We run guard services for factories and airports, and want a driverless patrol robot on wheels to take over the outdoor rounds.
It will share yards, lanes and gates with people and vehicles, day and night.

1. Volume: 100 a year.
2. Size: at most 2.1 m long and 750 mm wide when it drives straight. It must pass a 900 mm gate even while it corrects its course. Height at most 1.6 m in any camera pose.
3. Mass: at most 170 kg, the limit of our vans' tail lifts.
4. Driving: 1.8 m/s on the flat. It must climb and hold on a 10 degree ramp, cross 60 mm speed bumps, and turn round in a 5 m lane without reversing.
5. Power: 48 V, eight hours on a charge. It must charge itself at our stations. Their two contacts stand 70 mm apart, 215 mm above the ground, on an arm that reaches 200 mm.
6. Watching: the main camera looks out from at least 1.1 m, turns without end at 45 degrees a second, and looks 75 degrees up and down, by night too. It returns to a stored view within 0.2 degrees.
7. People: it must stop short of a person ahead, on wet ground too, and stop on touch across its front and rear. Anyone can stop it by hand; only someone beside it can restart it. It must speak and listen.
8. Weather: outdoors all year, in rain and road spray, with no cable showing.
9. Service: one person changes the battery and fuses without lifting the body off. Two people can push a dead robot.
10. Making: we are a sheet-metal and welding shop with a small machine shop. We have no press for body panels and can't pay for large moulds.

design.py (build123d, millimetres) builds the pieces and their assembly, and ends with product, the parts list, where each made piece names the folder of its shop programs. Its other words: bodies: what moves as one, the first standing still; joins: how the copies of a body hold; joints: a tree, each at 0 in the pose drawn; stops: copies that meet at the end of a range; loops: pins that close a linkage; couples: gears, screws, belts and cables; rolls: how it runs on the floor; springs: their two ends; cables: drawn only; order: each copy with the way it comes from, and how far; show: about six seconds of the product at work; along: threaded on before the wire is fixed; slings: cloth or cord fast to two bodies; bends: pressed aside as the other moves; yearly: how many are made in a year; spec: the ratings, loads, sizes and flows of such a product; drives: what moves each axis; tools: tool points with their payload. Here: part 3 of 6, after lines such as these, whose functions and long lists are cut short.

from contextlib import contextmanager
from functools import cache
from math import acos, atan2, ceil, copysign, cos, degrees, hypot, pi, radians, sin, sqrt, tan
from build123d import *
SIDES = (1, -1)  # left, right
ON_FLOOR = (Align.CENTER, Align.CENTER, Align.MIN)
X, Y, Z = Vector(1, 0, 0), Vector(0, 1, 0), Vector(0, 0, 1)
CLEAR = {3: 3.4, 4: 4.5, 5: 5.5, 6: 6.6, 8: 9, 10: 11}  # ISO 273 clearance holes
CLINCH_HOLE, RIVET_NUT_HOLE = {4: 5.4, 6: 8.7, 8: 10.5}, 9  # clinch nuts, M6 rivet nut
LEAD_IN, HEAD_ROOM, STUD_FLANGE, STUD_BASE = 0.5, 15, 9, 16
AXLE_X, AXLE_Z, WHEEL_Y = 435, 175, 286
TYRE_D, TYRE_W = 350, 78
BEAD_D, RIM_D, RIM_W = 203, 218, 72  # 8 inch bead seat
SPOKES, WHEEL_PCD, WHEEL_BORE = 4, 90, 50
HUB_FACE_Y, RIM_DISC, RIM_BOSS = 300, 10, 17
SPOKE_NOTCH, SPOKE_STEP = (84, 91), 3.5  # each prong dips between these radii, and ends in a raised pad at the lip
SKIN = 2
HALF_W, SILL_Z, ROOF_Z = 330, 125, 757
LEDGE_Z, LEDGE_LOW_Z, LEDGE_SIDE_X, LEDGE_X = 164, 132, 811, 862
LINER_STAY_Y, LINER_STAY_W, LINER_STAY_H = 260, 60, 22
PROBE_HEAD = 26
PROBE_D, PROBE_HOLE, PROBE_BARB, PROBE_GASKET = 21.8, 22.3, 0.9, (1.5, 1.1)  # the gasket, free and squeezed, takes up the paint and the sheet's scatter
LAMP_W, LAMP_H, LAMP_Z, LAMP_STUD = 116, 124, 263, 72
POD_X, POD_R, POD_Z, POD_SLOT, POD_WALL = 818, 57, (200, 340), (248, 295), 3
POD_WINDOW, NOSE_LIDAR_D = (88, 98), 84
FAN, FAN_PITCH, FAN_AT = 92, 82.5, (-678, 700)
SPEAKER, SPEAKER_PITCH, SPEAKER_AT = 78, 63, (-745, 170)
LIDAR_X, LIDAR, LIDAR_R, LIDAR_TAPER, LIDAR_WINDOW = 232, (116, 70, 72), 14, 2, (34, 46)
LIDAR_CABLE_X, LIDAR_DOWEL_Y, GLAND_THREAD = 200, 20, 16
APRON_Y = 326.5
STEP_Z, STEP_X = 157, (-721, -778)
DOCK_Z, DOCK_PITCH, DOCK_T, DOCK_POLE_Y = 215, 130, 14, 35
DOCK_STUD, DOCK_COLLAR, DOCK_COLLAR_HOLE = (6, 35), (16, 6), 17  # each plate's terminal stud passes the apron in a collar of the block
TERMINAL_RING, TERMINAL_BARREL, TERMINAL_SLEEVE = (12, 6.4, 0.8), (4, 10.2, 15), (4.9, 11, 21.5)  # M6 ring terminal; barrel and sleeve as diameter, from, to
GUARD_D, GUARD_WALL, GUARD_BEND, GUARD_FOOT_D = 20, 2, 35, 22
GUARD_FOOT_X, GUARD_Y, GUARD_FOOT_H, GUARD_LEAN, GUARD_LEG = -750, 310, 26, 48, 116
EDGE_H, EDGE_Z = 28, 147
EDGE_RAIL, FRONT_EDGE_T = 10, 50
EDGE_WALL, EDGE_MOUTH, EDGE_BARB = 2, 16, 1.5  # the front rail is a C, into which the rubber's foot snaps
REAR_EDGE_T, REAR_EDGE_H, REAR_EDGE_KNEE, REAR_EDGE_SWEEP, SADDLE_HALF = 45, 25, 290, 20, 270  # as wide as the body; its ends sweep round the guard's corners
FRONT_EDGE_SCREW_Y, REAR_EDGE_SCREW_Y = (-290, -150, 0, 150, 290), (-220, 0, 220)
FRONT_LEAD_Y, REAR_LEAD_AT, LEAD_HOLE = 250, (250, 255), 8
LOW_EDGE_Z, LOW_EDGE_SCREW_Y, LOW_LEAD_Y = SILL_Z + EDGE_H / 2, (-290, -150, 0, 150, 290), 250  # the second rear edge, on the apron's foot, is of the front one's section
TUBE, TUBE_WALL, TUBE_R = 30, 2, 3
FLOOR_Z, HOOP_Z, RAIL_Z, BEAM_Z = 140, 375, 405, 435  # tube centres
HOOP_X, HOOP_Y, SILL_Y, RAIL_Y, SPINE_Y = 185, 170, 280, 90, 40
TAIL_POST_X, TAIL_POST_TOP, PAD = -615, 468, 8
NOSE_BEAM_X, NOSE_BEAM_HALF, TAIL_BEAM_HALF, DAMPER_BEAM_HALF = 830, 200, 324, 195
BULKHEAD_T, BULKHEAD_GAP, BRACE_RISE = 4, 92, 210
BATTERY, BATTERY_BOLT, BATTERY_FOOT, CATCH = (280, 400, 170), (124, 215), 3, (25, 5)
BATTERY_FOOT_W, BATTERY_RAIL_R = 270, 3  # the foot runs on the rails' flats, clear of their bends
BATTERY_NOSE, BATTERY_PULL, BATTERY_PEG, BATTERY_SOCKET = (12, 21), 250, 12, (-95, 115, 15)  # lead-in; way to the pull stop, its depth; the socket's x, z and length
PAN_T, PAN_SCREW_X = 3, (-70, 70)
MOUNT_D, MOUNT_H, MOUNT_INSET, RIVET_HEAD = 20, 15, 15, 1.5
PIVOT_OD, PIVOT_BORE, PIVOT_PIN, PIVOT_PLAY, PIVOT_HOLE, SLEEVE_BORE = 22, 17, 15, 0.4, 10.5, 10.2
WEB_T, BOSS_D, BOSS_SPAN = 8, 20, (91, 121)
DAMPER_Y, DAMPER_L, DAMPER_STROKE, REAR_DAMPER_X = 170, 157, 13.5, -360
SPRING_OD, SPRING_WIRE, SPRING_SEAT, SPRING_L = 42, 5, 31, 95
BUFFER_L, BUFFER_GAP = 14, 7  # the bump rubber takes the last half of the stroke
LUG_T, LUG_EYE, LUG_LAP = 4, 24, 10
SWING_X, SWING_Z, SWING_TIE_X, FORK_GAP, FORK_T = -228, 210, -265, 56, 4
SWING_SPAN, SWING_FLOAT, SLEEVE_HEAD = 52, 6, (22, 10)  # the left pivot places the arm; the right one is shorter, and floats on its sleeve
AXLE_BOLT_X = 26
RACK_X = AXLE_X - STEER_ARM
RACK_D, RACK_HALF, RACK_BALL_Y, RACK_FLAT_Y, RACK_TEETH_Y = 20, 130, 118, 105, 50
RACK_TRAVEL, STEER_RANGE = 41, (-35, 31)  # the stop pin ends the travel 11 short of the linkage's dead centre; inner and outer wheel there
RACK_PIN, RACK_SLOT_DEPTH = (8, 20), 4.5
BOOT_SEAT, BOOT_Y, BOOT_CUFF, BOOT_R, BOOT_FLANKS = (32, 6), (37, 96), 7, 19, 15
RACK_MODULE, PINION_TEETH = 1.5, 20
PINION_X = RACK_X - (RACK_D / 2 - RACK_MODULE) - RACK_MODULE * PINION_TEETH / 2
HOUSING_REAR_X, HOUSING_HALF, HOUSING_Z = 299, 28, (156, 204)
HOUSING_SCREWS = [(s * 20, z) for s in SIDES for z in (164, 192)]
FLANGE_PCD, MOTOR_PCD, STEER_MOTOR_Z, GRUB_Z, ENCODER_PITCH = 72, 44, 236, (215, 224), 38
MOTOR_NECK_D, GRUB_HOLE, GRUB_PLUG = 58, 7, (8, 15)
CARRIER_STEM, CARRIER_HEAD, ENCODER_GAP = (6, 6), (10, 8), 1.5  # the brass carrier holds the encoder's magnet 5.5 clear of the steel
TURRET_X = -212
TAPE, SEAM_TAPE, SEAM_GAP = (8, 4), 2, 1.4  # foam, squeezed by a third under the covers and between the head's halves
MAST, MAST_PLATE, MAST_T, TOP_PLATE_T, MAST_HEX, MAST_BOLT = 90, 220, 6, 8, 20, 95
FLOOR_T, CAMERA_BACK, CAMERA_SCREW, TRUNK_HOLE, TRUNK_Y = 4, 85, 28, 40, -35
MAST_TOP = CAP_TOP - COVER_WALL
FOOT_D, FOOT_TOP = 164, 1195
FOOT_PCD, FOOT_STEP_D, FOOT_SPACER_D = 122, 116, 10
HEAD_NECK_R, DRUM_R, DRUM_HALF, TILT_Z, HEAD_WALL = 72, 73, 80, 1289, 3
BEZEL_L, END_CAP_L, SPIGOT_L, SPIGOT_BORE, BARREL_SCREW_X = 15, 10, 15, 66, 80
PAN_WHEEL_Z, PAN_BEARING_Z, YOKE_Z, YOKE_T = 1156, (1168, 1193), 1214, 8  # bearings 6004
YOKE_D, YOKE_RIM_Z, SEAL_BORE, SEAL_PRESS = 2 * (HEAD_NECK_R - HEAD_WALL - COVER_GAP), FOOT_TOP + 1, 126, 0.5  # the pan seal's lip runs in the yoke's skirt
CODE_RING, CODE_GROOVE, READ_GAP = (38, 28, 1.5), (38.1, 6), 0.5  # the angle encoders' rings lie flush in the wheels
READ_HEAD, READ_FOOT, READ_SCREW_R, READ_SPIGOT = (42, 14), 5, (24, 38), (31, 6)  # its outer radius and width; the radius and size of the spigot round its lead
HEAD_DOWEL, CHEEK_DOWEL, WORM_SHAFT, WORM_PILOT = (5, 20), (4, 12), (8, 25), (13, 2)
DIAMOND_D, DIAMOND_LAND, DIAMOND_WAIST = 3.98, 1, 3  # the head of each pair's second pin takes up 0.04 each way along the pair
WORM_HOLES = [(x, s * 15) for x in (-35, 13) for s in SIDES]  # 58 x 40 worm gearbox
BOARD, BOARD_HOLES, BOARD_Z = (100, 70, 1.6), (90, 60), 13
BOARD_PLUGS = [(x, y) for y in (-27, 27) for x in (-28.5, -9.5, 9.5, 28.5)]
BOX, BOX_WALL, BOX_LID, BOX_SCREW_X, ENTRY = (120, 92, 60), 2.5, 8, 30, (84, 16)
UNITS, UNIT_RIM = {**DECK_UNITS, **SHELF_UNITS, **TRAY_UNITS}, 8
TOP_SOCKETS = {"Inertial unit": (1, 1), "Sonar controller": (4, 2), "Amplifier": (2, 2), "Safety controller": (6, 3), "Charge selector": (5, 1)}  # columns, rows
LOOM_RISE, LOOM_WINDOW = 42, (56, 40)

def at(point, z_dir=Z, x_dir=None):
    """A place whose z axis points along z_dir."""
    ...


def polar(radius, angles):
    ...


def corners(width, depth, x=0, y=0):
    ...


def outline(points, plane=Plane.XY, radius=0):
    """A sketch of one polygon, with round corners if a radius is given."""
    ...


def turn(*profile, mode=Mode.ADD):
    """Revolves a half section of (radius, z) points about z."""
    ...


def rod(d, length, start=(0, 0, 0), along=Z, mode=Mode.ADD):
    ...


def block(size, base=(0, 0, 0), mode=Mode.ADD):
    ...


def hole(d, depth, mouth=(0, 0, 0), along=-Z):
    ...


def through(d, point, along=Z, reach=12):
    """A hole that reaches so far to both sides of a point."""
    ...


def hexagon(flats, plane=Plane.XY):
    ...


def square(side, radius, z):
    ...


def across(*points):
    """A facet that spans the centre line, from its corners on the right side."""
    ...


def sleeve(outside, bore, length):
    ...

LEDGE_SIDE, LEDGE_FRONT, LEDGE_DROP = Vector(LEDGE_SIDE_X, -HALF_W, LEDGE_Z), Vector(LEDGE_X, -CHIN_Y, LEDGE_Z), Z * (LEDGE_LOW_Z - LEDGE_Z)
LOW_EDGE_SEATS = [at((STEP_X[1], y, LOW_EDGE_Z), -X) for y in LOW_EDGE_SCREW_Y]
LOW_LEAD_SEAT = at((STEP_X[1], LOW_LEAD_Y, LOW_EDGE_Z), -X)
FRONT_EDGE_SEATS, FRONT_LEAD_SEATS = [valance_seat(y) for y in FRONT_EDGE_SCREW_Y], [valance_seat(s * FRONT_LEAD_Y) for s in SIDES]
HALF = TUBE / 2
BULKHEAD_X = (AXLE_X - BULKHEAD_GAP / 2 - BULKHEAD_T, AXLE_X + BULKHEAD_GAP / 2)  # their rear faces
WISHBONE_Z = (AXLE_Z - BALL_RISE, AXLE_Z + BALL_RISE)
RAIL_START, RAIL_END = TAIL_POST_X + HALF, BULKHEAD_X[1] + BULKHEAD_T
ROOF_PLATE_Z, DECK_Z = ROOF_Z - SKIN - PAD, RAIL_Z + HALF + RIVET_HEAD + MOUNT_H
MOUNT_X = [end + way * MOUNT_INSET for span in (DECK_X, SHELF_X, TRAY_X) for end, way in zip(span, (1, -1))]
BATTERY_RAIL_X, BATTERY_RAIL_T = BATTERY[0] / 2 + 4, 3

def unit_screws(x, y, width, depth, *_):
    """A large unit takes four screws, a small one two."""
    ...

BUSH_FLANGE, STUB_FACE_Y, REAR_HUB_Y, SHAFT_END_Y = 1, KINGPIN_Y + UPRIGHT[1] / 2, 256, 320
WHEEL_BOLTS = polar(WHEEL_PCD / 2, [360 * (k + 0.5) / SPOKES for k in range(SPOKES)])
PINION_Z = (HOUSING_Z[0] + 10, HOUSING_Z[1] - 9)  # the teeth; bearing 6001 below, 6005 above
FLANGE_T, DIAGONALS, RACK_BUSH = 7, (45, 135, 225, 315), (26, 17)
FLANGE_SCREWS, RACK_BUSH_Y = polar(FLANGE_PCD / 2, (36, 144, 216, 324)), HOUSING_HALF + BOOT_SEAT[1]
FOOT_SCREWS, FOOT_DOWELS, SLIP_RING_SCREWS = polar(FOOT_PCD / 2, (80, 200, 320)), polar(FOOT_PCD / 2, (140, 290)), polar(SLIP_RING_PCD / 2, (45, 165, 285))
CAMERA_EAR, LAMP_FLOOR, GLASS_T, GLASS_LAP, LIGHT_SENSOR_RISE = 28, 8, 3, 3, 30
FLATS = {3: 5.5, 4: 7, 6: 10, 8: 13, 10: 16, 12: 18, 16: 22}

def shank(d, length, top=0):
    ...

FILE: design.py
def make_rack_bush():
    """z = 0 under its flange."""
    r, length = RACK_BUSH[0] / 2, RACK_BUSH[1]
    with BuildPart() as bush:
        turn((RACK_D / 2, -length), (r - LEAD_IN, -length), (r, LEAD_IN - length), (r, 0), (16, 0), (16, 3), (RACK_D / 2 + LEAD_IN, 3), (RACK_D / 2, 3 - LEAD_IN))
    return bush.part


def make_rack_boot():
    """z is the distance from the rack's middle. Its folds close to 15 and open to 115; the rack asks 18 to 100."""
    (start, end), seat, bar, wall = BOOT_Y, BOOT_SEAT[0] / 2 - 0.1, RACK_D / 2 - 0.1, 1.6
    folds = [(bar + 2.5 if k % 2 else BOOT_R, start + (end - start) * k / BOOT_FLANKS) for k in range(1, BOOT_FLANKS)]
    outside = [(seat + wall, start - BOOT_CUFF), (seat + wall, start + 1), *folds, (bar + wall, end), (bar + wall, end + BOOT_CUFF)]
    with BuildPart() as boot:
        turn(*outside, *((r - wall, z) for r, z in reversed(outside)))
    return boot.part


@cache
def make_dowel(d, length):
    r, lead = d / 2, 0.1 * d
    with BuildPart() as pin:
        turn((0, 0), (r - lead, 0), (r, lead), (r, length - lead), (r - lead, length), (0, length))
    return pin.part


def make_diamond_pin():
    """A round shank to press in, and a head that is relieved along x and bears on two lands."""
    d, length = CHEEK_DOWEL
    r, head, lead, land = d / 2, DIAMOND_D / 2, 0.1 * d, DIAMOND_LAND / 2
    land_y = sqrt(head ** 2 - land ** 2)
    relief = [(land, d), (land, land_y), (DIAMOND_WAIST / 2, 0), (land, -land_y), (land, -d), (d, -d), (d, d)]
    with BuildPart() as pin:
        turn((0, 0), (r - lead, 0), (r, lead), (r, length / 2), (head, length / 2), (head, length - lead), (head - lead, length), (0, length))
        for s in SIDES:
            extrude(outline([(s * x, y) for x, y in relief], Plane.XY.offset(length / 2)), amount=length, dir=Z, mode=Mode.SUBTRACT)
    return pin.part


@cache
def make_circlip(groove, outside, thickness):
    with BuildPart() as clip:
        rod(outside, thickness)
        hole(groove, thickness, along=Z)
        block((3, outside, thickness), (0, -outside / 2, 0), Mode.SUBTRACT)
    return clip.part


@cache
def make_key(length, width):
    with BuildPart() as key:
        with BuildSketch():
            SlotOverall(length, width)
        extrude(amount=width)
    return key.part


@cache
def make_disc(d, thickness):
    with BuildPart() as disc:
        rod(d, thickness)
    return disc.part


def make_o_ring(bore, cord):
    with BuildPart() as ring:
        Torus((bore + cord) / 2, cord / 2)
    return ring.part


def make_lip_seal():
    with BuildPart() as seal:
        turn((16, 0), (23.5, 0), (23.5, 7), (22, 7), (22, 1.5), (17.5, 1.5), (17.5, 6), (16, 6), (14.7, 5), (16, 3.5))
    return seal.part


def make_pan_seal():
    """z = 0 on the foot's ledge. It is stretched over the foot's step; its greased lip hangs outward, and is drawn into the yoke's skirt."""
    r, back, bore = FOOT_STEP_D / 2 - 1.4, FOOT_STEP_D / 2 + 2.5, SEAL_BORE / 2
    with BuildPart() as seal:
        turn((r, 0), (back, 0), (back, 6.5), (bore - 0.5, 3.5), (bore + SEAL_PRESS, 4.2), (back, 8.5), (r, 8.5))
    return seal.part


@cache
def make_rod_end(d):
    """Its eye and its ball; the ball's bore lies along y, and the stud points down."""
    width, eye, head, ball, reach = {10: (14, 10.5, 28, 19.05, 48), 12: (16, 12, 32, 22.23, 54)}[d]
    with BuildPart() as body:
        rod(head, eye, (0, -eye / 2, 0), Y)
        fillet(body.edges().filter_by(GeomType.CIRCLE), 0.15 * eye)
        turn(*shank(d, reach, -ball / 2 - 1.5), (0, -ball / 2 - 1.5))
        Sphere(ball / 2 + 0.03, mode=Mode.SUBTRACT)
    with BuildPart() as inner:
        Sphere(ball / 2)
        Box(ball, width, ball, mode=Mode.INTERSECT)
        through(d, (0, 0, 0), Y)
    return body.part, inner.part


def make_rivet_nut():
    with BuildPart() as nut:
        turn((3, -14), (4.5, -14), (4.5, 0), (6.5, 0), (6.5, RIVET_HEAD), (3.6, RIVET_HEAD), (3.6, -7.5), (3, -7.5))
    return nut.part


def make_sunk_rivet_nut():
    with BuildPart() as nut:
        turn((3, -15), (4.5, -15), (4.5, -RIVET_HEAD), (4.5 + RIVET_HEAD, 0), (3.6, 0), (3.6, -8), (3, -8))
    return nut.part


@cache
def make_clinch_nut(d):
    body, height = {4: (7.9, 2), 6: (11, 4), 8: (12.7, 5.5)}[d]
    with BuildPart() as nut:
        turn((d / 2, -0.9), (CLINCH_HOLE[d] / 2, -0.9), (CLINCH_HOLE[d] / 2, 0), (body / 2, 0), (body / 2, height), (d / 2, height))
    return nut.part


def make_cover_tape(side, radius):
    """Drawn unsqueezed, under the rim of a square cover."""
    with BuildPart() as tape:
        extrude(square(side, radius, 0), amount=TAPE[1])
        extrude(square(side - 2 * TAPE[0], radius - TAPE[0], 0), amount=TAPE[1], mode=Mode.SUBTRACT)
    return tape.part


def make_seam_tape():
    """Drawn unsqueezed, over the edge of the head's shell."""
    with BuildPart() as tape:
        for wall, mode in ((0.2, Mode.ADD), (HEAD_WALL, Mode.SUBTRACT)):
            with BuildSketch(Plane.XZ) as edge:
                with Locations((0, TILT_Z)):
                    Circle(DRUM_R - wall)
                    Rectangle(2 * (HEAD_NECK_R - wall), TILT_Z - FOOT_TOP - 1, align=(Align.CENTER, Align.MAX))
            extrude(edge.sketch, amount=SEAM_TAPE / 2, both=True, mode=mode)
    return tape.part


def make_trunk_bush():
    r = TRUNK_HOLE / 2
    with BuildPart() as bush:
        turn((r - 2.5, -9), (r - 0.03, -9), (r - 0.03, 0), (r + 2, 0), (r + 2, 2), (r - 2.5, 2))
    return bush.part


def make_shield_post():
    with BuildPart() as post:
        extrude(hexagon(FLATS[3]), amount=SHIELD_POST_L)
        rod(3, 8, along=-Z)
        hole(3, 7, (0, 0, SHIELD_POST_L))
    return post.part


@cache
def make_stud(length, foot):
    with BuildPart() as stud:
        turn((0, 0), (foot / 2, 0), (foot / 2, 1), (2, 1), (2, length), (0, length))
    return stud.part


def make_rubber_mount():
    with BuildPart() as mount:
        turn(*shank(6, 18), (MOUNT_D / 2, 0), (MOUNT_D / 2, MOUNT_H), (3, MOUNT_H), (3, MOUNT_H - 6), (0, MOUNT_H - 6))
    return mount.part


def make_grommet(size, bore, panel, lip):
    r, rim = size / 2, size / 2 + 1.5 * lip
    with BuildPart() as grommet:
        turn((bore / 2, -lip), (rim, -lip), (rim, 0), (r, 0), (r, panel), (rim, panel), (rim, panel + lip), (bore / 2, panel + lip))
    return grommet.part


def make_gland():
    """z = 0 on its seal; the thread points to -z."""
    with BuildPart() as gland:
        extrude(hexagon(19), amount=4)
        turn((0, -8), (GLAND_THREAD / 2, -8), (GLAND_THREAD / 2, 6), (10.5, 6), (10.5, 20), (7.5, 25), (0, 25))
        through(7, (0, 0, 0), Z, 25)
    return gland.part


def make_loom_holder():
    width, height = LOOM_WINDOW
    with BuildPart() as holder:
        with BuildSketch(Plane.YZ):
            Rectangle(16, LOOM_RISE, align=(Align.CENTER, Align.MIN))
            with Locations((0, LOOM_RISE + 12)):
                RectangleRounded(width + 5, height + 5, 7.5)
                RectangleRounded(width, height, 5, mode=Mode.SUBTRACT)
        extrude(amount=5, both=True)
        hole(4, 9, along=Z)
    return holder.part


def make_terminal_boot():
    with BuildPart() as boot:
        turn((4.5, 0), (8, 0), (8, 12), (5.5, 20), (4, 20), (4, 10), (4.5, 10))
    return boot.part


def make_p_clip():
    with BuildPart() as clip:
        block((22, 12, 1), (4, 0, 0))
        rod(11, 12, (15, -6, 5.5), Y)
        through(9, (15, 0, 5.5), Y)
        through(CLEAR[4], (0, 0, 0))
    return clip.part


# ---------------------------------------------------------------- bought units: running gear

MOTOR_AXIS, GEARBOX_Y, MOTOR_END_Y, BRAKE_END_Y = Vector(95, 0, 15), (-110, -40), 70, 113
HUB_KEY, HUB_KEY_Y = (28, 6), 277
BRAKE_D, BRAKE_LEVER = 103, MOTOR_AXIS + Vector(0, BRAKE_END_Y - 5, 85)
FREEWHEEL_SWITCH, FREEWHEEL_PLUNGER = (24, 10, 30), BRAKE_LEVER - Vector(5, 0, 24)


def make_rim():
    """z = 0 in the tyre's middle, +z outward."""
    face, half, seat = HUB_FACE_Y - WHEEL_Y, RIM_W / 2, BEAD_D / 2
    outside = [(seat - 6.5, 8), (seat, 14), (seat, half - 6), (RIM_D / 2, half - 4), (RIM_D / 2, half), (RIM_D / 2 - 5, half), (seat - 3.5, half - 5), (seat - 4, 15), (seat - 10.5, 9)]
    fork = [(20, -9), (44, -8), (60, -18), (76, -31), (94, -44), (100, -33), (82, -22), (67, -10)]
    (near, far), top = SPOKE_NOTCH, face + RIM_BOSS
    with BuildPart() as rim:
        turn(*outside, *((r, -z) for r, z in reversed(outside)))
        with BuildSketch(Plane.XY.offset(top - 9)):
            with PolarLocations(0, SPOKES):
                Polygon(*fork, (56, 0), *((x, -y) for x, y in reversed(fork)), align=None)
            Circle(seat - 1, mode=Mode.INTERSECT)
        extrude(amount=9 + SPOKE_STEP)
        turn((0, top), (near, top), (near + 2, top - SPOKE_STEP), (far, top - SPOKE_STEP), (far + 1, top + SPOKE_STEP), (0, top + SPOKE_STEP), mode=Mode.SUBTRACT)
        rod(WHEEL_BORE + 16, RIM_BOSS, (0, 0, face))
        for x, y in WHEEL_BOLTS:
            rod(28, RIM_DISC, (x, y, face))
            through(CLEAR[10], (x, y, face))
        through(WHEEL_BORE, (0, 0, face), Z, 20)
        spoke = Vector(WHEEL_BOLTS[0]).normalized()
        rod(8, 24, spoke * (seat - 2) + Z * 20, Z * 0.35 - spoke)  # valve
    return rim.part


def make_tyre():
    r, w, seat, half = TYRE_D / 2, TYRE_W / 2, BEAD_D / 2, RIM_W / 2
    with BuildPart() as tyre:
        with BuildSketch(Plane.XZ):
            with BuildLine():
                Polyline((seat + 12, half - 10), (seat, half - 14), (seat, half - 6), (RIM_D / 2, half - 4))
                ThreePointArc((RIM_D / 2, half - 4), (r - 38, w), (r - 8, w - 10))
                ThreePointArc((r - 8, w - 10), (r, 0), (r - 8, 10 - w))
                ThreePointArc((r - 8, 10 - w), (r - 38, -w), (RIM_D / 2, 4 - half))
                Polyline((RIM_D / 2, 4 - half), (seat, 6 - half), (seat, 14 - half), (seat + 12, 10 - half))
                ThreePointArc((seat + 12, 10 - half), (r - 38, 6 - w), (r - 14, 14 - w))
                ThreePointArc((r - 14, 14 - w), (r - 8, 0), (r - 14, w - 14))
                ThreePointArc((r - 14, w - 14), (r - 38, w - 6), (seat + 12, half - 10))
            make_face()
            with Locations((r, 8), (r, -8)):
                Rectangle(8, 3, mode=Mode.SUBTRACT)
        revolve(axis=Axis.Z)
        for s in SIDES:
            with PolarLocations(r - 3, 30, start_angle=6):
                with Locations(Pos(0, 0, s * 25) * Rot(s * 25, 0, 0)):
                    Box(14, 3.5, 22, mode=Mode.SUBTRACT)
    return tyre.part


def make_hub_cap():
    """z = 0 on the rim's boss."""
    r = WHEEL_BORE / 2
    with BuildPart() as cap:
        turn((r - 2, -8), (r - LEAD_IN, -8), (r, -7), (r, 0), (r + 5, 0), (r + 5, 3), (r, 6.5), (0, 7.5), (0, 5.5), (r - 4, 4.5), (r - 2, 3))
    return cap.part


def damper_eye(z):
    rod(22, TUBE - 0.4, (0.2 - HALF, 0, z), X)
    through(8.1, (0, 0, z), X, HALF)


def make_damper_body():
    top = SPRING_SEAT + SPRING_L - BUFFER_L - BUFFER_GAP
    with BuildPart() as body:
        turn((0, 8), (7, 8), (7, 16), (13, 20), (13, SPRING_SEAT - 5), (23, SPRING_SEAT - 5), (23, SPRING_SEAT), (13, SPRING_SEAT), (13, top), (5.05, top), (5.05, 50), (0, 50))
        damper_eye(0)
    return body.part


def make_damper_rod():
    seat = SPRING_SEAT + SPRING_L
    with BuildPart() as part:
        turn((0, 66), (5, 66), (5, seat), (23, seat), (23, seat + 5), (7, seat + 8), (7, DAMPER_L - 8), (0, DAMPER_L - 8))
        damper_eye(DAMPER_L)
    return part.part


def make_spring():
    return sleeve(SPRING_OD, SPRING_OD - 2 * SPRING_WIRE, SPRING_L)


def make_axle_case():
    """On the rear axle. Differential and gears lie in its oil bath, the half shafts' bearings and lip seals in its ends."""
    with BuildPart() as case:
        with BuildSketch(Plane.XZ.offset(-GEARBOX_Y[1])):
            Circle(65)
            SlotArc(Edge.make_line((0, 0), (MOTOR_AXIS.X, MOTOR_AXIS.Z)), 106)
        extrude(amount=GEARBOX_Y[1] - GEARBOX_Y[0])
        rod(38, 500, (0, -250, 0), Y)
        rod(70, GEARBOX_Y[1] - GEARBOX_Y[0] + 40, (0, GEARBOX_Y[0] - 20, 0), Y)
        rod(12, 75, (0, sum(GEARBOX_Y) / 2, 0))  # breather
        for s in SIDES:
            rod(58, 35, (0, s * 215, 0), s * Y)
            block((70, TUBE, SWING_Z - HALF - AXLE_Z), (0, s * DAMPER_Y, 0))
            hole(25.1, 60, (0, s * 250, 0), -s * Y)
            for k in SIDES:
                hole(8, 18, (k * AXLE_BOLT_X, s * DAMPER_Y, SWING_Z - HALF - AXLE_Z))
    return case.part


def make_drive_motor():
    with BuildPart() as motor:
        rod(96, MOTOR_END_Y - GEARBOX_Y[1], MOTOR_AXIS + Y * GEARBOX_Y[1], Y)
        for y in range(GEARBOX_Y[1], MOTOR_END_Y, 13):
            rod(104, 6, MOTOR_AXIS + Y * y, Y)
        block((40, 44, 20), MOTOR_AXIS + Vector(0, 10, 42))  # terminal box
    return motor.part


def make_drive_brake():
    with BuildPart() as brake:
        rod(BRAKE_D, BRAKE_END_Y - MOTOR_END_Y, MOTOR_AXIS + Y * MOTOR_END_Y, Y)
        block((10, 4, BRAKE_LEVER.Z - MOTOR_AXIS.Z + 5), (BRAKE_LEVER.X, BRAKE_LEVER.Y, MOTOR_AXIS.Z))  # hand release
    return brake.part


def make_freewheel_switch():
    """Sits on the brake's rim. The hand release forces its two contacts open before the brake lets go."""
    length, _, height = FREEWHEEL_SWITCH
    with BuildPart() as switch:
        block(FREEWHEEL_SWITCH, FREEWHEEL_PLUNGER - Vector(length / 2 + 8, 0, height - 6))
        rod(5, 8, FREEWHEEL_PLUNGER, -X)
        through(BRAKE_D, MOTOR_AXIS + Y * BRAKE_LEVER.Y, Y)
    return switch.part


def make_drive_encoder():
    with BuildPart() as encoder:
        rod(44, 20, MOTOR_AXIS + Y * BRAKE_END_Y, Y)
    return encoder.part


def make_half_shaft():
    """z is the distance from the robot's middle."""
    with BuildPart() as shaft:
        turn((0, 190.5), (12.5, 190.5), (12.5, REAR_HUB_Y), (10, REAR_HUB_Y), (10, HUB_FACE_Y - 1), (6, HUB_FACE_Y - 1), (6, SHAFT_END_Y), (0, SHAFT_END_Y))
        with BuildSketch(at((6.5, 0, HUB_KEY_Y), X, Z)):
            SlotOverall(*HUB_KEY)
        extrude(amount=5, mode=Mode.SUBTRACT)
    return shaft.part


def flatted_shaft(d, start, end, flat_length):
    with BuildPart() as shaft:
        rod(d, end - start, (0, 0, start))
        block((2, d, flat_length), (d / 2, 0, end - flat_length), Mode.SUBTRACT)
    return shaft.part


def make_steering_motor():
    with BuildPart() as motor:
        turn((0, -153.5), (26, -153.5), (26, -61.5), (28, -61.5), (28, 0), (16, 0), (16, 4), (6.05, 4), (6.05, -20), (0, -20))
        for x, y in polar(MOTOR_PCD / 2, DIAGONALS):
            hole(5, 10, (x, y, 0))
    return motor.part


def make_steering_shaft():
    return flatted_shaft(12, -19.9, 32, 25)


def make_steering_encoder():
    """z = 0 against the housing."""
    with BuildPart() as encoder:
        block((30, ENCODER_PITCH + 10, 4), (0, 0, 0))
        rod(28, CARRIER_HEAD[1] + 10)
        hole(26, 1.5, along=Z)
        hole(CARRIER_HEAD[0] + 4, CARRIER_HEAD[1] + ENCODER_GAP, along=Z)
        for s in SIDES:
            through(CLEAR[3], (0, s * ENCODER_PITCH / 2, 0))
    return encoder.part


def make_encoder_magnet():
    """z = 0 on the pinion's end; the magnet is sunk in the head's far face."""
    with BuildPart() as carrier:
        rod(*CARRIER_STEM)
        rod(*CARRIER_HEAD, along=-Z)
    return carrier.part

def make_battery():
    """The door's end is +y. The foot's cut corners and the case's round ones lead it between the rails; wrong way round, the lip meets the catch."""
    (length, width, height), (socket_x, socket_z, socket_l) = BATTERY, BATTERY_SOCKET
    end, peg = BATTERY_BOLT[1] + 15, SILL_Y - HALF - BATTERY_PULL
    side = [(BATTERY_FOOT_W / 2, end), (BATTERY_FOOT_W / 2, BATTERY_NOSE[1] - end), (BATTERY_FOOT_W / 2 - BATTERY_NOSE[0], -end)]
    with BuildPart() as battery:
        block((length, width, height - BATTERY_FOOT), (0, 0, BATTERY_FOOT))
        fillet(battery.edges().filter_by(Axis.Z), 8)
        extrude(outline(side + [(-x, y) for x, y in reversed(side)]), amount=BATTERY_FOOT, dir=Z)
        block((BATTERY_FOOT_W, BATTERY_FOOT, 13), (0, end - BATTERY_FOOT / 2, 0))  # lip
        for s in SIDES:
            through(CLEAR[8], (s * BATTERY_BOLT[0], BATTERY_BOLT[1], 0))
        extrude(outline([(peg, 0), (peg, -BATTERY_PEG), (peg - 10, -BATTERY_PEG), (peg - 50, 0)], Plane.YZ), amount=20, both=True)  # meets the sill rail until it is lifted over
        with BuildLine() as bail:
            FilletPolyline(*((x, width / 2 + y, socket_z) for x, y in ((-60, 0), (-60, 48), (60, 48), (60, 0))), radius=16)
        with BuildSketch(at((-60, width / 2, socket_z), Y)):
            Circle(7)
        sweep(path=bail.wire())  # handle
        rod(32, socket_l, (socket_x, width / 2, socket_z), Y)
    return battery.part


# ---------------------------------------------------------------- bought units: electrics, sensors and lamps

def socket(name, k):
    """The mouth of a unit's socket, in the unit's coordinates; the sockets face the robot's middle."""
    _, y, width, depth, height, count, _ = UNITS[name]
    return Vector((k - (count - 1) / 2) * width / count, (depth / 2 + UNIT_RIM) * (1 if y < 0 else -1), height / 2.5)


def top_socket(name, k):
    (_, _, width, depth, height, _, _), (columns, rows) = UNITS[name], TOP_SOCKETS[name]
    row, column = divmod(k, columns)
    return Vector((column - (columns - 1) / 2) * width / columns, (row - (rows - 1) / 2) * depth / rows, height)


def make_unit(name):
    """A boxed unit with M4 threads in its base."""
    _, _, width, depth, height, count, fins = UNITS[name]
    with BuildPart() as box:
        block((width + 2 * UNIT_RIM, depth + 2 * UNIT_RIM, height))
        fillet(box.edges().filter_by(Axis.Z), 3)
        if fins:
            with Locations((0, 0, height)):
                with GridLocations(0, depth / fins, 1, fins):
                    Box(width + 2 * UNIT_RIM, depth / fins / 2, height / 3, mode=Mode.SUBTRACT)
        for k in range(count):
            with Locations(socket(name, k)):
                Box(12, 2, 12, mode=Mode.SUBTRACT)
        columns, rows = TOP_SOCKETS.get(name, (0, 0))
        for k in range(columns * rows):
            with Locations(top_socket(name, k)):
                Box(10, 10, 2, mode=Mode.SUBTRACT)
        for x, y in unit_screws(0, 0, width, depth):
            hole(4, 9, (x, y, 0), Z)
    return box.part


BOX_LATCH_Z, ENTRY_Z = BOX[2] - 20, BOX[2] - ENTRY[1] / 2
ENTRY_X = [x + copysign(4.75, y) for x, y in BOARD_PLUGS]


def box_outline(margin, z):
    with BuildSketch(Plane.XY.offset(z)) as sketch:
        RectangleRounded(BOX[0] + 2 * margin, BOX[1] + 2 * margin, 6 + margin)
    return sketch.sketch


def make_board_box():
    """The leads enter through a notch in its -y wall."""
    with BuildPart() as box:
        extrude(box_outline(0, 0), amount=BOX[2])
        extrude(box_outline(-BOX_WALL, BOX_WALL), amount=BOX[2], mode=Mode.SUBTRACT)
        block((ENTRY[0], 3 * BOX_WALL, ENTRY[1]), (0, -BOX[1] / 2, BOX[2] - ENTRY[1]), Mode.SUBTRACT)
        for x, y in corners(*BOARD_HOLES):
            rod(7, BOARD_Z, (x, y, 0))
            hole(3, 7, (x, y, BOARD_Z))
        for s in SIDES:
            rod(10, 9.5, (s * BOX_SCREW_X, 0, 0))
            hole(4, 8, (s * BOX_SCREW_X, 0, 0), Z)
            block((2, 26, 4), (s * BOX[0] / 2, 0, BOX_LATCH_Z - 4), Mode.SUBTRACT)  # for the lid's latches
    return box.part


def make_box_lid():
    """On the box's floor, as the box is; its gasket lies in its rim."""
    x, top = BOX[0] / 2, BOX[2] + BOX_LID
    latch = [(x - 1, top - 1), (x + 1.7, top - 1), (x + 1.7, BOX_LATCH_Z - 3.5), (x + 0.1, BOX_LATCH_Z - 3.5), (x - 0.6, BOX_LATCH_Z - 0.8), (x - 0.6, BOX_LATCH_Z - 0.05),
             (x + 0.1, BOX_LATCH_Z - 0.05), (x + 0.1, BOX[2] + 2), (x - 1, BOX[2] + 2)]
    with BuildPart() as lid:
        extrude(box_outline(0, BOX[2]), amount=BOX_LID)
        extrude(box_outline(-BOX_WALL, BOX[2]), amount=BOX_LID - BOX_WALL, mode=Mode.SUBTRACT)
        for s in SIDES:
            extrude(outline([(s * x, z) for x, z in latch], Plane.XZ), amount=12, both=True)
    return lid.part


def make_cable_entry():
    """Slit to each hole, so that the leads go in with their plugs on."""
    y, low = (BOX_WALL - BOX[1]) / 2, BOX[2] - ENTRY[1]
    with BuildPart() as seal:
        block((ENTRY[0], BOX_WALL, ENTRY[1]), (0, y, low))
        for s in SIDES:
            block((ENTRY[0] + 4, 2, ENTRY[1] + 2), (0, y + s * (BOX_WALL / 2 + 1), low - 2))
        for x in ENTRY_X:
            through(5, (x, y, ENTRY_Z), Y)
    return seal.part


def make_router():
    with BuildPart() as router:
        add(make_unit("Router"))
        for s in SIDES:
            rod(10, 170, (s * 22, 38, UNITS["Router"][4]))  # aerials
    return router.part


CONTACTOR_STUDS = [Vector(s * 15, 0, 60) for s in SIDES]


def make_contactor():
    with BuildPart() as contactor:
        add(make_unit("Contactor"))
        rod(54, 50, (0, 0, 10))
        for stud in CONTACTOR_STUDS:
            rod(10, 10, stud)
    return contactor.part


def make_probe():
    """z = 0 on the skin's outside. Two sprung arms catch behind it, and the gasket under the head keeps them tight."""
    r, head, seat, catch = PROBE_D / 2, PROBE_HEAD / 2, PROBE_GASKET[1], -SKIN - 0.05
    with BuildPart() as probe:
        turn((0, -20), (r, -20), (r, seat), (head, seat), (head, seat + 1.2), (head - 2, seat + 2.2), (8, seat + 2.2), (7.5, seat + 1.7), (0, seat + 1.7))
        for s in SIDES:
            block((6, 7, 16), (s * (r + 0.5), 0, -17), Mode.SUBTRACT)
            arm = [(r - 1.2, -17.5), (r - 0.3, -17.5), (r - 0.3, -7), (r + PROBE_BARB, catch - 0.45), (r + PROBE_BARB, catch), (r - 1.2, catch)]
            extrude(outline([(s * x, z) for x, z in arm], Plane.XZ), amount=2, both=True)
    return probe.part


def make_probe_gasket():
    """Drawn unsqueezed."""
    return sleeve(PROBE_HEAD, PROBE_D, PROBE_GASKET[0])


def make_lamp_body():
    """z = 0 on the skin's outside; y is up."""
    with BuildPart() as lamp:
        with BuildSketch(Plane.XY.offset(-SKIN)):
            RectangleRounded(LAMP_W - 1, LAMP_H - 1, 7.5)
        extrude(amount=-42)
        block((40, 2 * LAMP_STUD + 16, 3), (0, 0, -SKIN - 3))
        for y in (-29, 29):
            with Locations((0, y, -SKIN - 24)):
                Cone(10, 28, 24, align=ON_FLOOR, mode=Mode.SUBTRACT)
                Sphere(8)
        for s in SIDES:
            with Locations((s * 43, 0, -SKIN)):
                Cylinder(11, LAMP_H - 20, rotation=(90, 0, 0), mode=Mode.SUBTRACT)
            through(CLEAR[4], (0, s * LAMP_STUD, 0))
            hole(STUD_FLANGE + 0.5, 1.2, (0, s * LAMP_STUD, -SKIN))
    return lamp.part


def make_lamp_lens():
    with BuildPart() as lens:
        with BuildSketch(Plane.XY.offset(-SKIN)):
            RectangleRounded(LAMP_W - 1, LAMP_H - 1, 7.5)
        extrude(amount=3)
    return lens.part


FAN_STUDS, SPEAKER_STUDS = corners(FAN_PITCH, FAN_PITCH)[::3], corners(SPEAKER_PITCH, SPEAKER_PITCH)[::3]


def make_vent_mesh():
    with BuildPart() as mesh:
        block((200, 100, 1))
        for x, y in FAN_STUDS:
            through(STUD_BASE + 0.5, (x, y, 0))
    return mesh.part


def make_fan_frame():
    with BuildPart() as frame:
        extrude(square(FAN, 5, 0), amount=25)
        hole(FAN - 4, 25, along=Z)
        rod(36, 3)
        block((FAN - 2, 4, 3))
        rod(4, 12)
        for x, y in corners(FAN_PITCH, FAN_PITCH):
            hole(4.3, 25, (x, y, 0), Z)
    return frame.part


def make_fan_rotor():
    with BuildPart() as rotor:
        rod(36, 20, (0, 0, 4))
        hole(4.1, 9, (0, 0, 4), Z)
        with PolarLocations(29, 7):
            with Locations(Pos(0, 0, 14) * Rot(50, 0, 0)):
                Box(26, 22, 1.2)
    return rotor.part


def make_fan_guard():
    with BuildPart() as guard:
        with BuildSketch():
            for r in range(43, 0, -8):
                Circle(r)
                Circle(r - 1.6, mode=Mode.SUBTRACT)
            for angle in (45, 135):
                Rectangle(FAN_PITCH * sqrt(2), 1.6, rotation=angle)
            with Locations(*corners(FAN_PITCH, FAN_PITCH)):
                Circle(4.5)
                Circle(CLEAR[4] / 2, mode=Mode.SUBTRACT)
        extrude(amount=1.6)
    return guard.part


def make_speaker():
    with BuildPart() as speaker:
        extrude(square(SPEAKER, 8, 0), amount=3)
        turn((0, 3), (36, 3), (25, 20), (25, 34), (0, 34))
        turn((0, 0), (33, 0), (10, 15), (0, 12), mode=Mode.SUBTRACT)
        for x, y in SPEAKER_STUDS:
            through(CLEAR[4], (x, y, 0), Z, 3)
            hole(STUD_FLANGE + 0.5, 1.2, (x, y, 0), Z)
    return speaker.part


def panel_body(collar, depth):
    """Adds a body for a 22 mm panel hole; z = 0 on the panel's outside."""
    turn((0, -depth), (10.9, -depth), (10.9, -13), (11, -13), (11, 0), (14.75, 0), (14.75, collar - 1), (13.75, collar), (0, collar))


def make_stop_body():
    with BuildPart() as body:
        panel_body(11, 47)
    return body.part


def make_stop_head():
    with BuildPart() as head:
        turn((0, 11), (10, 11), (10, 22), (15, 27), (15, 35), (12.5, 38), (0, 39))
    return head.part


def make_key_switch():
    with BuildPart() as switch:
        panel_body(12, 45)
        block((2, 9, 8), (0, 0, 5), Mode.SUBTRACT)
    return switch.part


def make_reset_button():
    with BuildPart() as button:
        panel_body(10, 45)
        rod(22, 12)
    return button.part


def make_brake_release():
    with BuildPart() as handle:
        panel_body(12, 45)
        block((8, 44, 16), (0, 0, 12))
        block((2, 9, 8), (0, 0, 21), Mode.SUBTRACT)
    return handle.part


def make_charge_socket():
    with BuildPart() as socket:
        panel_body(9, 30)
        for x, y in polar(6, (0, 120, 240)):
            hole(4, 8, (x, y, 9))
    return socket.part


def make_dock_block():
    with BuildPart() as dock:
        block((DOCK_PITCH + 24, 36, DOCK_T))
        fillet(dock.edges().filter_by(Axis.Z), 5)
        for s in SIDES:
            hole(5, 10, (s * DOCK_PITCH / 2, 0, 0), Z)
            rod(*DOCK_COLLAR, (s * DOCK_POLE_Y, 0, 0), -Z)
            hole(CLEAR[DOCK_STUD[0]], DOCK_T + DOCK_COLLAR[1], (s * DOCK_POLE_Y, 0, DOCK_T))
        chamfer(dock.edges().group_by(Axis.Z)[0], LEAD_IN)
    return dock.part


def make_dock_contact():
    with BuildPart() as contact:
        block((50, 24, 2))
        turn(*shank(*DOCK_STUD), (0, 0))
    return contact.part


def make_ring_terminal():
    """z = 0 on its seat; the lead leaves along x."""
    (ring, bore, thickness), (barrel, start, end) = TERMINAL_RING, TERMINAL_BARREL
    with BuildPart() as terminal:
        with BuildSketch():
            Circle(ring / 2)
            Rectangle(start + thickness / 2, barrel - thickness, align=(Align.MIN, Align.CENTER))
            Circle(bore / 2, mode=Mode.SUBTRACT)
        extrude(amount=thickness)
        rod(barrel, end - start, (start, 0, barrel / 2), X)
    return terminal.part


def make_terminal_sleeve():
    barrel, (outside, start, end) = TERMINAL_BARREL[0], TERMINAL_SLEEVE
    with BuildPart() as cover:
        rod(outside, end - start, (start, 0, barrel / 2), X)
        hole(barrel, end - start, (start, 0, barrel / 2), X)
    return cover.part


VALANCE_LINE = across(LEDGE_SIDE + (LEDGE_FRONT - LEDGE_SIDE) * 0.03, LEDGE_FRONT)


def edge_band(near, far, height):
    """Follows the valance, between two distances ahead of it."""
    return outline([(p.X + near, p.Y) for p in VALANCE_LINE] + [(p.X + far, p.Y) for p in reversed(VALANCE_LINE)], Plane.XY.offset(EDGE_Z - height / 2))


def along_valance(*half):
    """Adds a profile that follows the valance, from the (ahead, up) points of its upper half."""
    section = [*half, *((x, -z) for x, z in reversed(half))]
    for start, end in zip(VALANCE_LINE, VALANCE_LINE[1:]):
        extrude(outline([(start.X + x, EDGE_Z + z) for x, z in section], Plane.XZ.offset(-start.Y)), amount=(end - start).length, dir=(end - start).normalized())


def make_front_edge_rail():
    """Screwed on from the front, through its mouth."""
    top, inner, lip, mouth = EDGE_H / 2, EDGE_H / 2 - EDGE_WALL, EDGE_RAIL - EDGE_WALL, EDGE_MOUTH / 2
    with BuildPart() as rail:
        along_valance((0, top), (EDGE_RAIL, top), (EDGE_RAIL, mouth), (lip, mouth), (lip, inner), (EDGE_WALL, inner))
        for d, seats in ((CLEAR[4], FRONT_EDGE_SEATS), (LEAD_HOLE + 7, FRONT_LEAD_SEATS)):
            for seat in seats:
                through(d, seat.position, Plane(seat).z_dir)
    return rail.part


def make_front_edge():
    """Pulls off by hand from one end; its leads' plugs pass the valance's holes."""
    face, lip, neck = EDGE_RAIL + FRONT_EDGE_T, EDGE_RAIL - EDGE_WALL, EDGE_MOUTH / 2
    with BuildPart() as edge:
        extrude(edge_band(EDGE_RAIL, face, EDGE_H), amount=EDGE_H, dir=Z)
        fillet(edge.edges().filter_by(Axis.Z).group_by(Axis.X)[-2:][0] + edge.edges().filter_by(Axis.Z).group_by(Axis.X)[-1], 25)
        extrude(edge_band(face - 3, face + 1, 4), amount=4, dir=Z, mode=Mode.SUBTRACT)  # the groove between its two lips
        along_valance((EDGE_RAIL + 1, neck), (lip, neck), (lip, neck + EDGE_BARB), (lip - 3, neck - LEAD_IN))
    return edge.part


def along_apron(*half):
    """Adds a profile along the apron's foot, from the (behind, up) points of its upper half."""
    section = [*half, *((x, -z) for x, z in reversed(half))]
    extrude(outline([(STEP_X[1] - x, LOW_EDGE_Z + z) for x, z in section], Plane.XZ), amount=APRON_Y, both=True)


def make_low_edge_rail():
    """Screwed on from behind, through its mouth."""
    top, inner, lip, mouth = EDGE_H / 2, EDGE_H / 2 - EDGE_WALL, EDGE_RAIL - EDGE_WALL, EDGE_MOUTH / 2
    with BuildPart() as rail:
        along_apron((0, top), (EDGE_RAIL, top), (EDGE_RAIL, mouth), (lip, mouth), (lip, inner), (EDGE_WALL, inner))
        for seat in LOW_EDGE_SEATS:
            through(CLEAR[4], seat.position, X)
        through(LEAD_HOLE + 7, LOW_LEAD_SEAT.position, X)
    return rail.part


def make_low_edge():
    face, lip, neck = EDGE_RAIL + FRONT_EDGE_T, EDGE_RAIL - EDGE_WALL, EDGE_MOUTH / 2
    with BuildPart() as edge:
        along_apron((EDGE_RAIL, EDGE_H / 2), (face, EDGE_H / 2))
        fillet(edge.edges().filter_by(Axis.Z).group_by(Axis.X)[0], 25)
        along_apron((EDGE_RAIL + 1, neck), (lip, neck), (lip, neck + EDGE_BARB), (lip - 3, neck - LEAD_IN))
    return edge.part


REAR_EDGE_BACK = GUARD_D / 2 + EDGE_RAIL - 2


def guard_band(near, far):
    """Follows the guard's cross bar, between two distances behind its axis."""
    line = [(REAR_EDGE_SWEEP, -HALF_W), (0, -REAR_EDGE_KNEE), (0, REAR_EDGE_KNEE), (REAR_EDGE_SWEEP, HALF_W)]
    return outline([(x - near, y) for x, y in line] + [(x - far, y) for x, y in reversed(line)], Plane.XY.offset(-REAR_EDGE_H / 2))


def make_rear_edge_rail():
    """About the guard's cross bar, on which it sits with a saddle."""
    with BuildPart() as rail:
        extrude(guard_band(GUARD_D / 2, REAR_EDGE_BACK), amount=REAR_EDGE_H, dir=Z)
        block((REAR_EDGE_BACK - 5, 2 * SADDLE_HALF, GUARD_D), (-(REAR_EDGE_BACK + 5) / 2, 0, -GUARD_D / 2))
        through(GUARD_D + 0.02, (0, 0, 0), Y, SADDLE_HALF)
        for y in REAR_EDGE_SCREW_Y:
            hole(4, REAR_EDGE_BACK - 1, (0, y, 0), -X)
        hole(LEAD_HOLE, REAR_EDGE_BACK - 4, (0, REAR_LEAD_AT[0], 0), -X)  # the lead leaves here, into the guard's bar
    return rail.part


def make_rear_edge():
    with BuildPart() as edge:
        extrude(guard_band(REAR_EDGE_BACK, REAR_EDGE_BACK + REAR_EDGE_T), amount=REAR_EDGE_H, dir=Z)
        fillet(edge.edges().filter_by(Axis.Z).sort_by(Axis.X)[:4], 25)
        fillet([e for e in edge.edges().filter_by(Plane.XY) if e.center().X < -REAR_EDGE_BACK - 1 or abs(e.center().Y) > HALF_W - 0.01], 8)
    return edge.part


LIDAR_FACE = at((LIDAR[0] / 2 - LIDAR[2] / 2 * tan(radians(LIDAR_TAPER)), 0, LIDAR[2] / 2), X + Z * tan(radians(LIDAR_TAPER)), Y)


def lidar_window(depth):
    with BuildSketch(LIDAR_FACE * Pos(0, 0, -depth)) as sketch:
        RectangleRounded(*LIDAR_WINDOW, 3)
    return sketch.sketch


def make_roof_lidar():
    with BuildPart() as lidar:
        with BuildSketch():
            RectangleRounded(*LIDAR[:2], LIDAR_R)
        extrude(amount=LIDAR[2], taper=LIDAR_TAPER)
        fillet(lidar.edges().group_by(Axis.Z)[-1], 3)
        extrude(lidar_window(3), amount=4, mode=Mode.SUBTRACT)
        hole(5, 9, along=Z)
        for s in SIDES:
            rod(4, 4, (0, s * LIDAR_DOWEL_Y, 0), -Z)
    return lidar.part


def make_lidar_window():
    with BuildPart() as window:
        extrude(lidar_window(3), amount=2)
    return window.part


def make_nose_lidar():
    r, base, top = NOSE_LIDAR_D / 2, POD_SLOT[0] - POD_Z[0] - POD_WALL, POD_SLOT[1] - POD_Z[0] - POD_WALL - 1
    with BuildPart() as lidar:
        turn((0, 0), (r, 0), (r, base), (r - 3, base + 2), (r - 1, top - 3), (r - 3, top), (0, top))
        for s in SIDES:
            hole(4, 9, (10, s * 25, 0), Z)
    return lidar.part


def make_fixed_camera():
    with BuildPart() as camera:
        extrude(square(42, 4, 0), amount=36)
        turn((0, 36), (9, 36), (9, 52), (7, 52), (6, 50.5), (0, 51.5))
        for s in SIDES:
            hole(3, 8, (s * CAMERA_SCREW / 2, s * CAMERA_SCREW / 2, 0), Z)
    return camera.part


def make_zoom_camera():
    """In the lens bezel's coordinates."""
    with BuildPart() as camera:
        extrude(square(46, 4, -95), amount=100)
        with BuildSketch(Plane.XY.offset(2)):
            SlotCenterToCenter(2 * CAMERA_EAR, 8, rotation=90)
        extrude(amount=3)
        turn((0, 5), (21, 5), (21, 11), (18, 11), (15, 8), (0, 10.5))
        for s in SIDES:
            through(CLEAR[3], (0, s * CAMERA_EAR, 0))
    return camera.part


def make_illuminator():
    """In the lamp bezel's coordinates."""
    with BuildPart() as lamp:
        turn((0, -60), (22, -60), (22, -14), (31, -14), (31, 0), (SPIGOT_BORE / 2 - 0.05, 0), (SPIGOT_BORE / 2 - 0.05, LAMP_FLOOR), (0, LAMP_FLOOR))
        for x, y in [(0, 0), *polar(21, range(0, 360, 60))]:
            with Locations((x, y, 1)):
                Cone(3, 9.5, 7, align=ON_FLOOR, mode=Mode.SUBTRACT)
                Sphere(2.5)
    return lamp.part


def make_wiper_drive():
    with BuildPart() as drive:
        turn((0, -30), (5.5, -30), (5.5, 5), (3.01, 5), (3.01, BEZEL_L), (1.55, BEZEL_L), (1.55, 0), (0, 0))
    return drive.part


def make_wiper_arm():
    with BuildPart() as arm:
        rod(7, 4, (0, 0, BEZEL_L + 1))
        block((50, 3, 1.2), (25, 0, BEZEL_L + 3))
        through(2.98, (0, 0, BEZEL_L))
    return arm.part


def make_wiper_blade():
    """Its lip is drawn into the glass."""
    with BuildPart() as blade:
        block((34, 1.5, 3.3), (33, 0, BEZEL_L - 0.3))
    return blade.part


def make_worm_motor():
    """The gearbox's face is z = 0; motor and encoder lie toward -x."""
    with BuildPart() as motor:
        block((58, 40, 33), (-11, 0, -33))
        fillet(motor.edges().filter_by(Axis.Z), 3)
        rod(31.5, 52, (-40, 0, -16.5), -X)
        rod(24, 7, (-92, 0, -16.5), -X)
        rod(WORM_PILOT[0] - 0.02, WORM_PILOT[1])
        hole(8.1, 30 + WORM_PILOT[1], (0, 0, WORM_PILOT[1]))
        for x, y in WORM_HOLES:
            hole(4, 6, (x, y, 0))
    return motor.part


def make_worm_shaft():
    return flatted_shaft(WORM_SHAFT[0], -29.9, WORM_SHAFT[1], WORM_SHAFT[1] - 3)


def make_read_head():
    """On the wheel's axis; z = 0 on its plate. Its nose reaches in under the code ring, and its lead leaves through the spigot that places it."""
    (end, width), tip, heel, top = READ_HEAD, CODE_RING[1] / 2 + 0.5, CODE_RING[0] / 2 + 0.5, PAN_WHEEL_Z - MAST_TOP - READ_GAP
    with BuildPart() as head:
        extrude(outline([(tip, 3), (heel, 3), (heel, 0), (end, 0), (end, READ_FOOT), (heel + 1, READ_FOOT), (heel + 1, top), (tip, top)], Plane.XZ), amount=width / 2, both=True)
        rod(READ_SPIGOT[1] - 0.1, TOP_PLATE_T + 1, (READ_SPIGOT[0], 0, 0), -Z)
        for r in READ_SCREW_R:
            through(CLEAR[3], (r, 0, 0))
    return head.part


def make_slip_ring():
    with BuildPart() as stator:
        turn((0, -30), (11, -30), (11, 0), (19, 0), (19, 2.5), (4.05, 2.5), (4.05, -20), (0, -20))
        for x, y in SLIP_RING_SCREWS:
            through(CLEAR[3], (x, y, 0), Z, 3)
    return stator.part


def make_slip_ring_rotor():
    with BuildPart() as rotor:
        rod(8, 33.9, (0, 0, -19.9))
    return rotor.part


# ---------------------------------------------------------------- where each copy stands, in the order of assembly

PLACES, BODIES, JOINS, ORDER, BODY = {}, {"frame": []}, [], [[]], ["frame"]
JOINTS, STOPS, LOOPS, COUPLES, SPRINGS, SLINGS, BENDS, DRIVES, WHEELS = [], [], [], [], [], [], [], [], []
NAMES, FLIP = {1: "left", -1: "right"}, Rot(180, 0, 0)


def xyz(vector):
    return [round(v, 4) for v in Vector(vector)]


def approach(way, travel):
    return {"path": [xyz(move) for move in way]} if isinstance(way, list) else {"from": xyz(way), "travel": travel}


def beside(name, place=Pos(), body=None, **joins):
    """A copy that goes in with the one before it. A keyword names a join, and what it joins the copy to."""
    PLACES.setdefault(name, []).append(place)
    copy = f"{name}-{len(PLACES[name])}"
    BODIES.setdefault(body or BODY[-1], []).append(copy)
    JOINS.extend([copy, other, how] for how, others in joins.items() for other in ([others] if isinstance(others, str) else others))
    ORDER[-1][-1]["put"].append(copy)
    return copy


def fit(name, place=Pos(), way=None, travel=50, body=None, **joins):
    """A copy that comes from the given way, or along its own z axis; a list of moves leads outward from its place."""
    ORDER[-1].append({"put": [], **approach(way or Plane(place).z_dir, travel)})
    return beside(name, place, body, **joins)


@contextmanager
def aside(group, way, travel=100, body=None):
    """What is fitted within is built aside, and then brought in as one."""
    ORDER.append([])
    BODY.append(body or BODY[-1])
    yield
    BODY.pop()
    steps = ORDER.pop()
    ORDER[-1] += [{"group": group, "steps": steps}, {"put": ["@" + group], **approach(way, travel)}]


def bearing(size, place, way, inner, outer, travel=50):
    """inner and outer: the ring's body, and the copy that it is pressed on or in, if any."""
    # a shaft under a pressed inner ring is k5, and is drawn at its nominal size
    fit(f"Bearing {size} inner", place, way, travel, inner[0], press=inner[1:])
    return beside(f"Bearing {size} outer", place, outer[0], press=outer[1:])


def joint(name, kind, parent, point, axis, travel=None, moves=None, **more):
    JOINTS.append({"name": name, "type": kind, "on": parent, "moves": moves or name, "at": xyz(point), "axis": xyz(axis), **({"range": list(travel)} if travel else {}), **more})


def loop(first, second, point, axis, **more):
    LOOPS.append({"between": [first, second], "at": xyz(point), "axis": xyz(axis), **more})


def drive(name, fixed, moving, rated, peak, speed, **more):
    DRIVES.append({"joint": name, "by": [fixed, moving], "rated": rated, "peak": peak, "speed": speed, **more})


def build_frame():
    floor = [fit(name, at((s * HOOP_X, 0, FLOOR_Z), Z, Y)) for s, name in zip(SIDES, ("Floor beam", "Rear floor beam"))]
    sills = [fit("Sill rail", Pos(0, s * SILL_Y, FLOOR_Z), weld=floor) for s in SIDES]
    runners = [fit("Battery rail", at((s * BATTERY_RAIL_X, 0, FLOOR_Z + HALF), Z, s * Y), weld=sills) for s in SIDES]
    fit("Battery catch", Pos(0, -(BATTERY[1] + CATCH[0]) / 2 - 1, BATTERY_SEAT + BATTERY_FOOT + 0.5 + CATCH[1] / 2), weld=runners)
    for s, runner in zip(SIDES, runners):
        fit("Weld nut M8", at((s * BATTERY_BOLT[0], BATTERY_BOLT[1], FLOOR_Z + HALF), -Z), weld=runner)
    hoops = []
    for k, beam in zip(SIDES, floor):
        posts = [fit("Hoop post", at((k * HOOP_X, s * HOOP_Y, 0), X, Z), Z, weld=beam) for s in SIDES]
        hoops.append(fit("Hoop beam", at((k * HOOP_X, 0, HOOP_Z), Z, Y), weld=posts))
    for s, post in zip(SIDES, posts):
        fit("Fork", at((SWING_X, s * (DAMPER_Y + (FORK_GAP - SWING_SPAN) / 2), SWING_Z), s * Z), -X, weld=post)
    spines = [fit("Spine", Pos(0, s * SPINE_Y, FLOOR_Z), X, weld=floor[0]) for s in SIDES]
    bulkheads = [fit("Bulkhead", at((x, 0, 0), X, Y), Z, weld=spines) for x in BULKHEAD_X]
    rails = [fit("Top rail", Pos(0, s * RAIL_Y, RAIL_Z), weld=hoops + bulkheads) for s in SIDES]
    for s, spine in zip(SIDES, spines):
        fit("Brace", at((RAIL_END, s * SPINE_Y, FLOOR_Z + HALF + BRACE_RISE), X + Z, X - Z), weld=[spine, bulkheads[1]])
    fit("Nose beam", at((NOSE_BEAM_X, 0, LEDGE_Z - SKIN - HALF), Z, Y), X, weld=spines)
    stubs = []
    for s, rail in zip(SIDES, rails):
        post = fit("Tail post", at((TAIL_POST_X, s * RAIL_Y, 0), X, Z), -X, weld=rail)
        fit("Post cap", Pos(TAIL_POST_X, s * RAIL_Y, TAIL_POST_TOP), weld=post)
        stubs.append(fit("Tail stub", Pos(0, s * RAIL_Y, FLOOR_Z), -X, weld=post))
    fit("Tail beam", at((GUARD_FOOT_X, 0, FLOOR_Z), Z, Y), -X, weld=stubs)
    posts = [fit("Roof post", at((TURRET_X + x, y, 0), X, Z), Z, weld=rails[y < 0]) for x, y in corners(2 * MAST, 2 * RAIL_Y)]
    fit("Roof plate", Pos(TURRET_X, 0, ROOF_PLATE_Z), weld=posts)
    front, rear = (fit("Damper beam", at((x, 0, BEAM_Z), Z, Y), weld=rails) for x in (AXLE_X, REAR_DAMPER_X))
    for s in SIDES:
        for offset in LUG_PAIR:
            fit("Lug", at((AXLE_X + offset, s * DAMPER_Y, FRONT_EYE_Z + DAMPER_L + LUG_EYE), X, -Y), -Z, weld=front)
            fit("Lug", at((REAR_DAMPER_X, s * DAMPER_Y + offset, BEAM_Z - HALF), Y, X), -Z, weld=rear)
    for s, rail in zip(SIDES, rails):
        for x in MOUNT_X:
            fit("Rivet nut", Pos(x, s * RAIL_Y, RAIL_Z + HALF), crimp=rail)
    for s, sill_rail in zip(SIDES, sills):
        for x in PAN_SCREW_X:
            fit("Sunk rivet nut", at((x, s * SILL_Y, SILL_Z), -Z), crimp=sill_rail)
    for seat in LINER_SEATS:
        fit("Sunk rivet nut", seat, crimp=floor[1])


LUG_PAIR = (-HALF - LUG_T, HALF)
FRONT_EYE_Z, REAR_EYE_Z = WISHBONE_Z[1] + WEB_T / 2 + LUG_EYE, SWING_Z + HALF - LUG_LAP + LUG_EYE
WISHBONE_SWING, ARM_SWING = 7.5, 5.5
WHEEL_POSE, BATTERY_SEAT = 45, FLOOR_Z + HALF + BATTERY_RAIL_T
LINER_SEATS = [Pos(-HOOP_X, s * LINER_STAY_Y, FLOOR_Z + HALF) for s in SIDES]


def build_steering_gear():
    gear_at, low, high = Pos(PINION_X, 0, 0), *HOUSING_Z
    with aside("steering gear", [Z * 22, Y * 460]):
        housing = fit("Rack housing", gear_at)
        for s in SIDES:
            fit("Rack bush", at((RACK_X, s * RACK_BUSH_Y, AXLE_Z), s * Y), press=housing)
        rack = fit("Rack", at((RACK_X, 0, AXLE_Z), Y, X), travel=190, body="rack")
        stop = fit("Rack stop pin", at((RACK_X + RACK_D / 2 - RACK_SLOT_DEPTH + 0.5, 0, AXLE_Z), X), press=housing)
        pinion = fit("Steering pinion", gear_at, travel=70, body="steering pinion")
        fit("Encoder magnet", gear_at * Pos(0, 0, low), -Z, body="steering pinion", glue=pinion)
        bearing(6001, gear_at * Pos(0, 0, low), -Z, ("steering pinion", pinion), ("frame", housing))
        bearing(6005, gear_at * Pos(0, 0, PINION_Z[1]), Z, ("steering pinion", pinion), ("frame", housing))
        fit("Steering encoder", at((PINION_X, 0, low), -Z, X))
        for s in SIDES:
            fit("Button screw M3x8", at((PINION_X, s * ENCODER_PITCH / 2, low - 4), -Z))
        for s in SIDES:  # packed with grease
            boot_at = at((RACK_X, 0, AXLE_Z), s * Y)
            boot = fit("Rack boot", boot_at, travel=120, clamp=housing)
            beside("Boot clamp", boot_at * Pos(0, 0, BOOT_Y[0] - BOOT_CUFF + 1))
            beside("Boot end clamp", boot_at * Pos(0, 0, BOOT_Y[1] + 1), "rack")
            SLINGS.append([boot, "frame", "rack"])
    for y, z in HOUSING_SCREWS:
        fit("Cap screw M6x14", at((BULKHEAD_X[0] + BULKHEAD_T, y, z), X), [X * 30, Y * 320])
    with aside("steering motor", Z, 300):
        motor = fit("Steering motor", at((PINION_X, 0, STEER_MOTOR_Z), -Z, -X))
        shaft = beside("Steering motor shaft", at((PINION_X, 0, STEER_MOTOR_Z), -Z, -X), "steering pinion")
        flange = fit("Motor flange", gear_at * Pos(0, 0, high), -Z)
        for x, y in polar(MOTOR_PCD / 2, DIAGONALS):
            fit("Cap screw M5x16", at((PINION_X + x, y, STEER_MOTOR_Z - 8), -Z))
    for x, y in FLANGE_SCREWS:
        fit("Cap screw M5x16", Pos(PINION_X + x, y, high + FLANGE_T), travel=250)
    for z in GRUB_Z:
        fit("Set screw M6x8", at((PINION_X - 13, 0, z), -X), body="steering pinion")
        fit("Sealing plug", at((PINION_X - MOTOR_NECK_D / 2 + GRUB_PLUG[1] - 4, 0, z), -X), press=flange)  # it stands out to be pulled
    joint("rack", "slide", "frame", (RACK_X, 0, AXLE_Z), Y, (-RACK_TRAVEL, RACK_TRAVEL))
    STOPS.extend({"joint": "rack", "at": s * RACK_TRAVEL, "between": [rack, stop]} for s in SIDES)
    joint("steering pinion", "hinge", "frame", (PINION_X, 0, AXLE_Z), Z)
    COUPLES.append({"follows": "steering pinion", "drive": "rack", "ratio": round(degrees(2 / (RACK_MODULE * PINION_TEETH)), 4), "between": [pinion, rack]})
    drive("right steer", motor, shaft, 40, 64, 35)  # the peak is that of the bridge's 4 A limit; the torque is for both kingpins, which the rack links


def pivot_bushes(tube, centre, way, gap):
    """Pressed in when the arm has been welded, reamed and coated."""
    for k in SIDES:
        fit("Pivot bush", at(centre + way * (k * ((gap - PIVOT_PLAY) / 2 - BUSH_FLANGE)), way * k), press=tube)
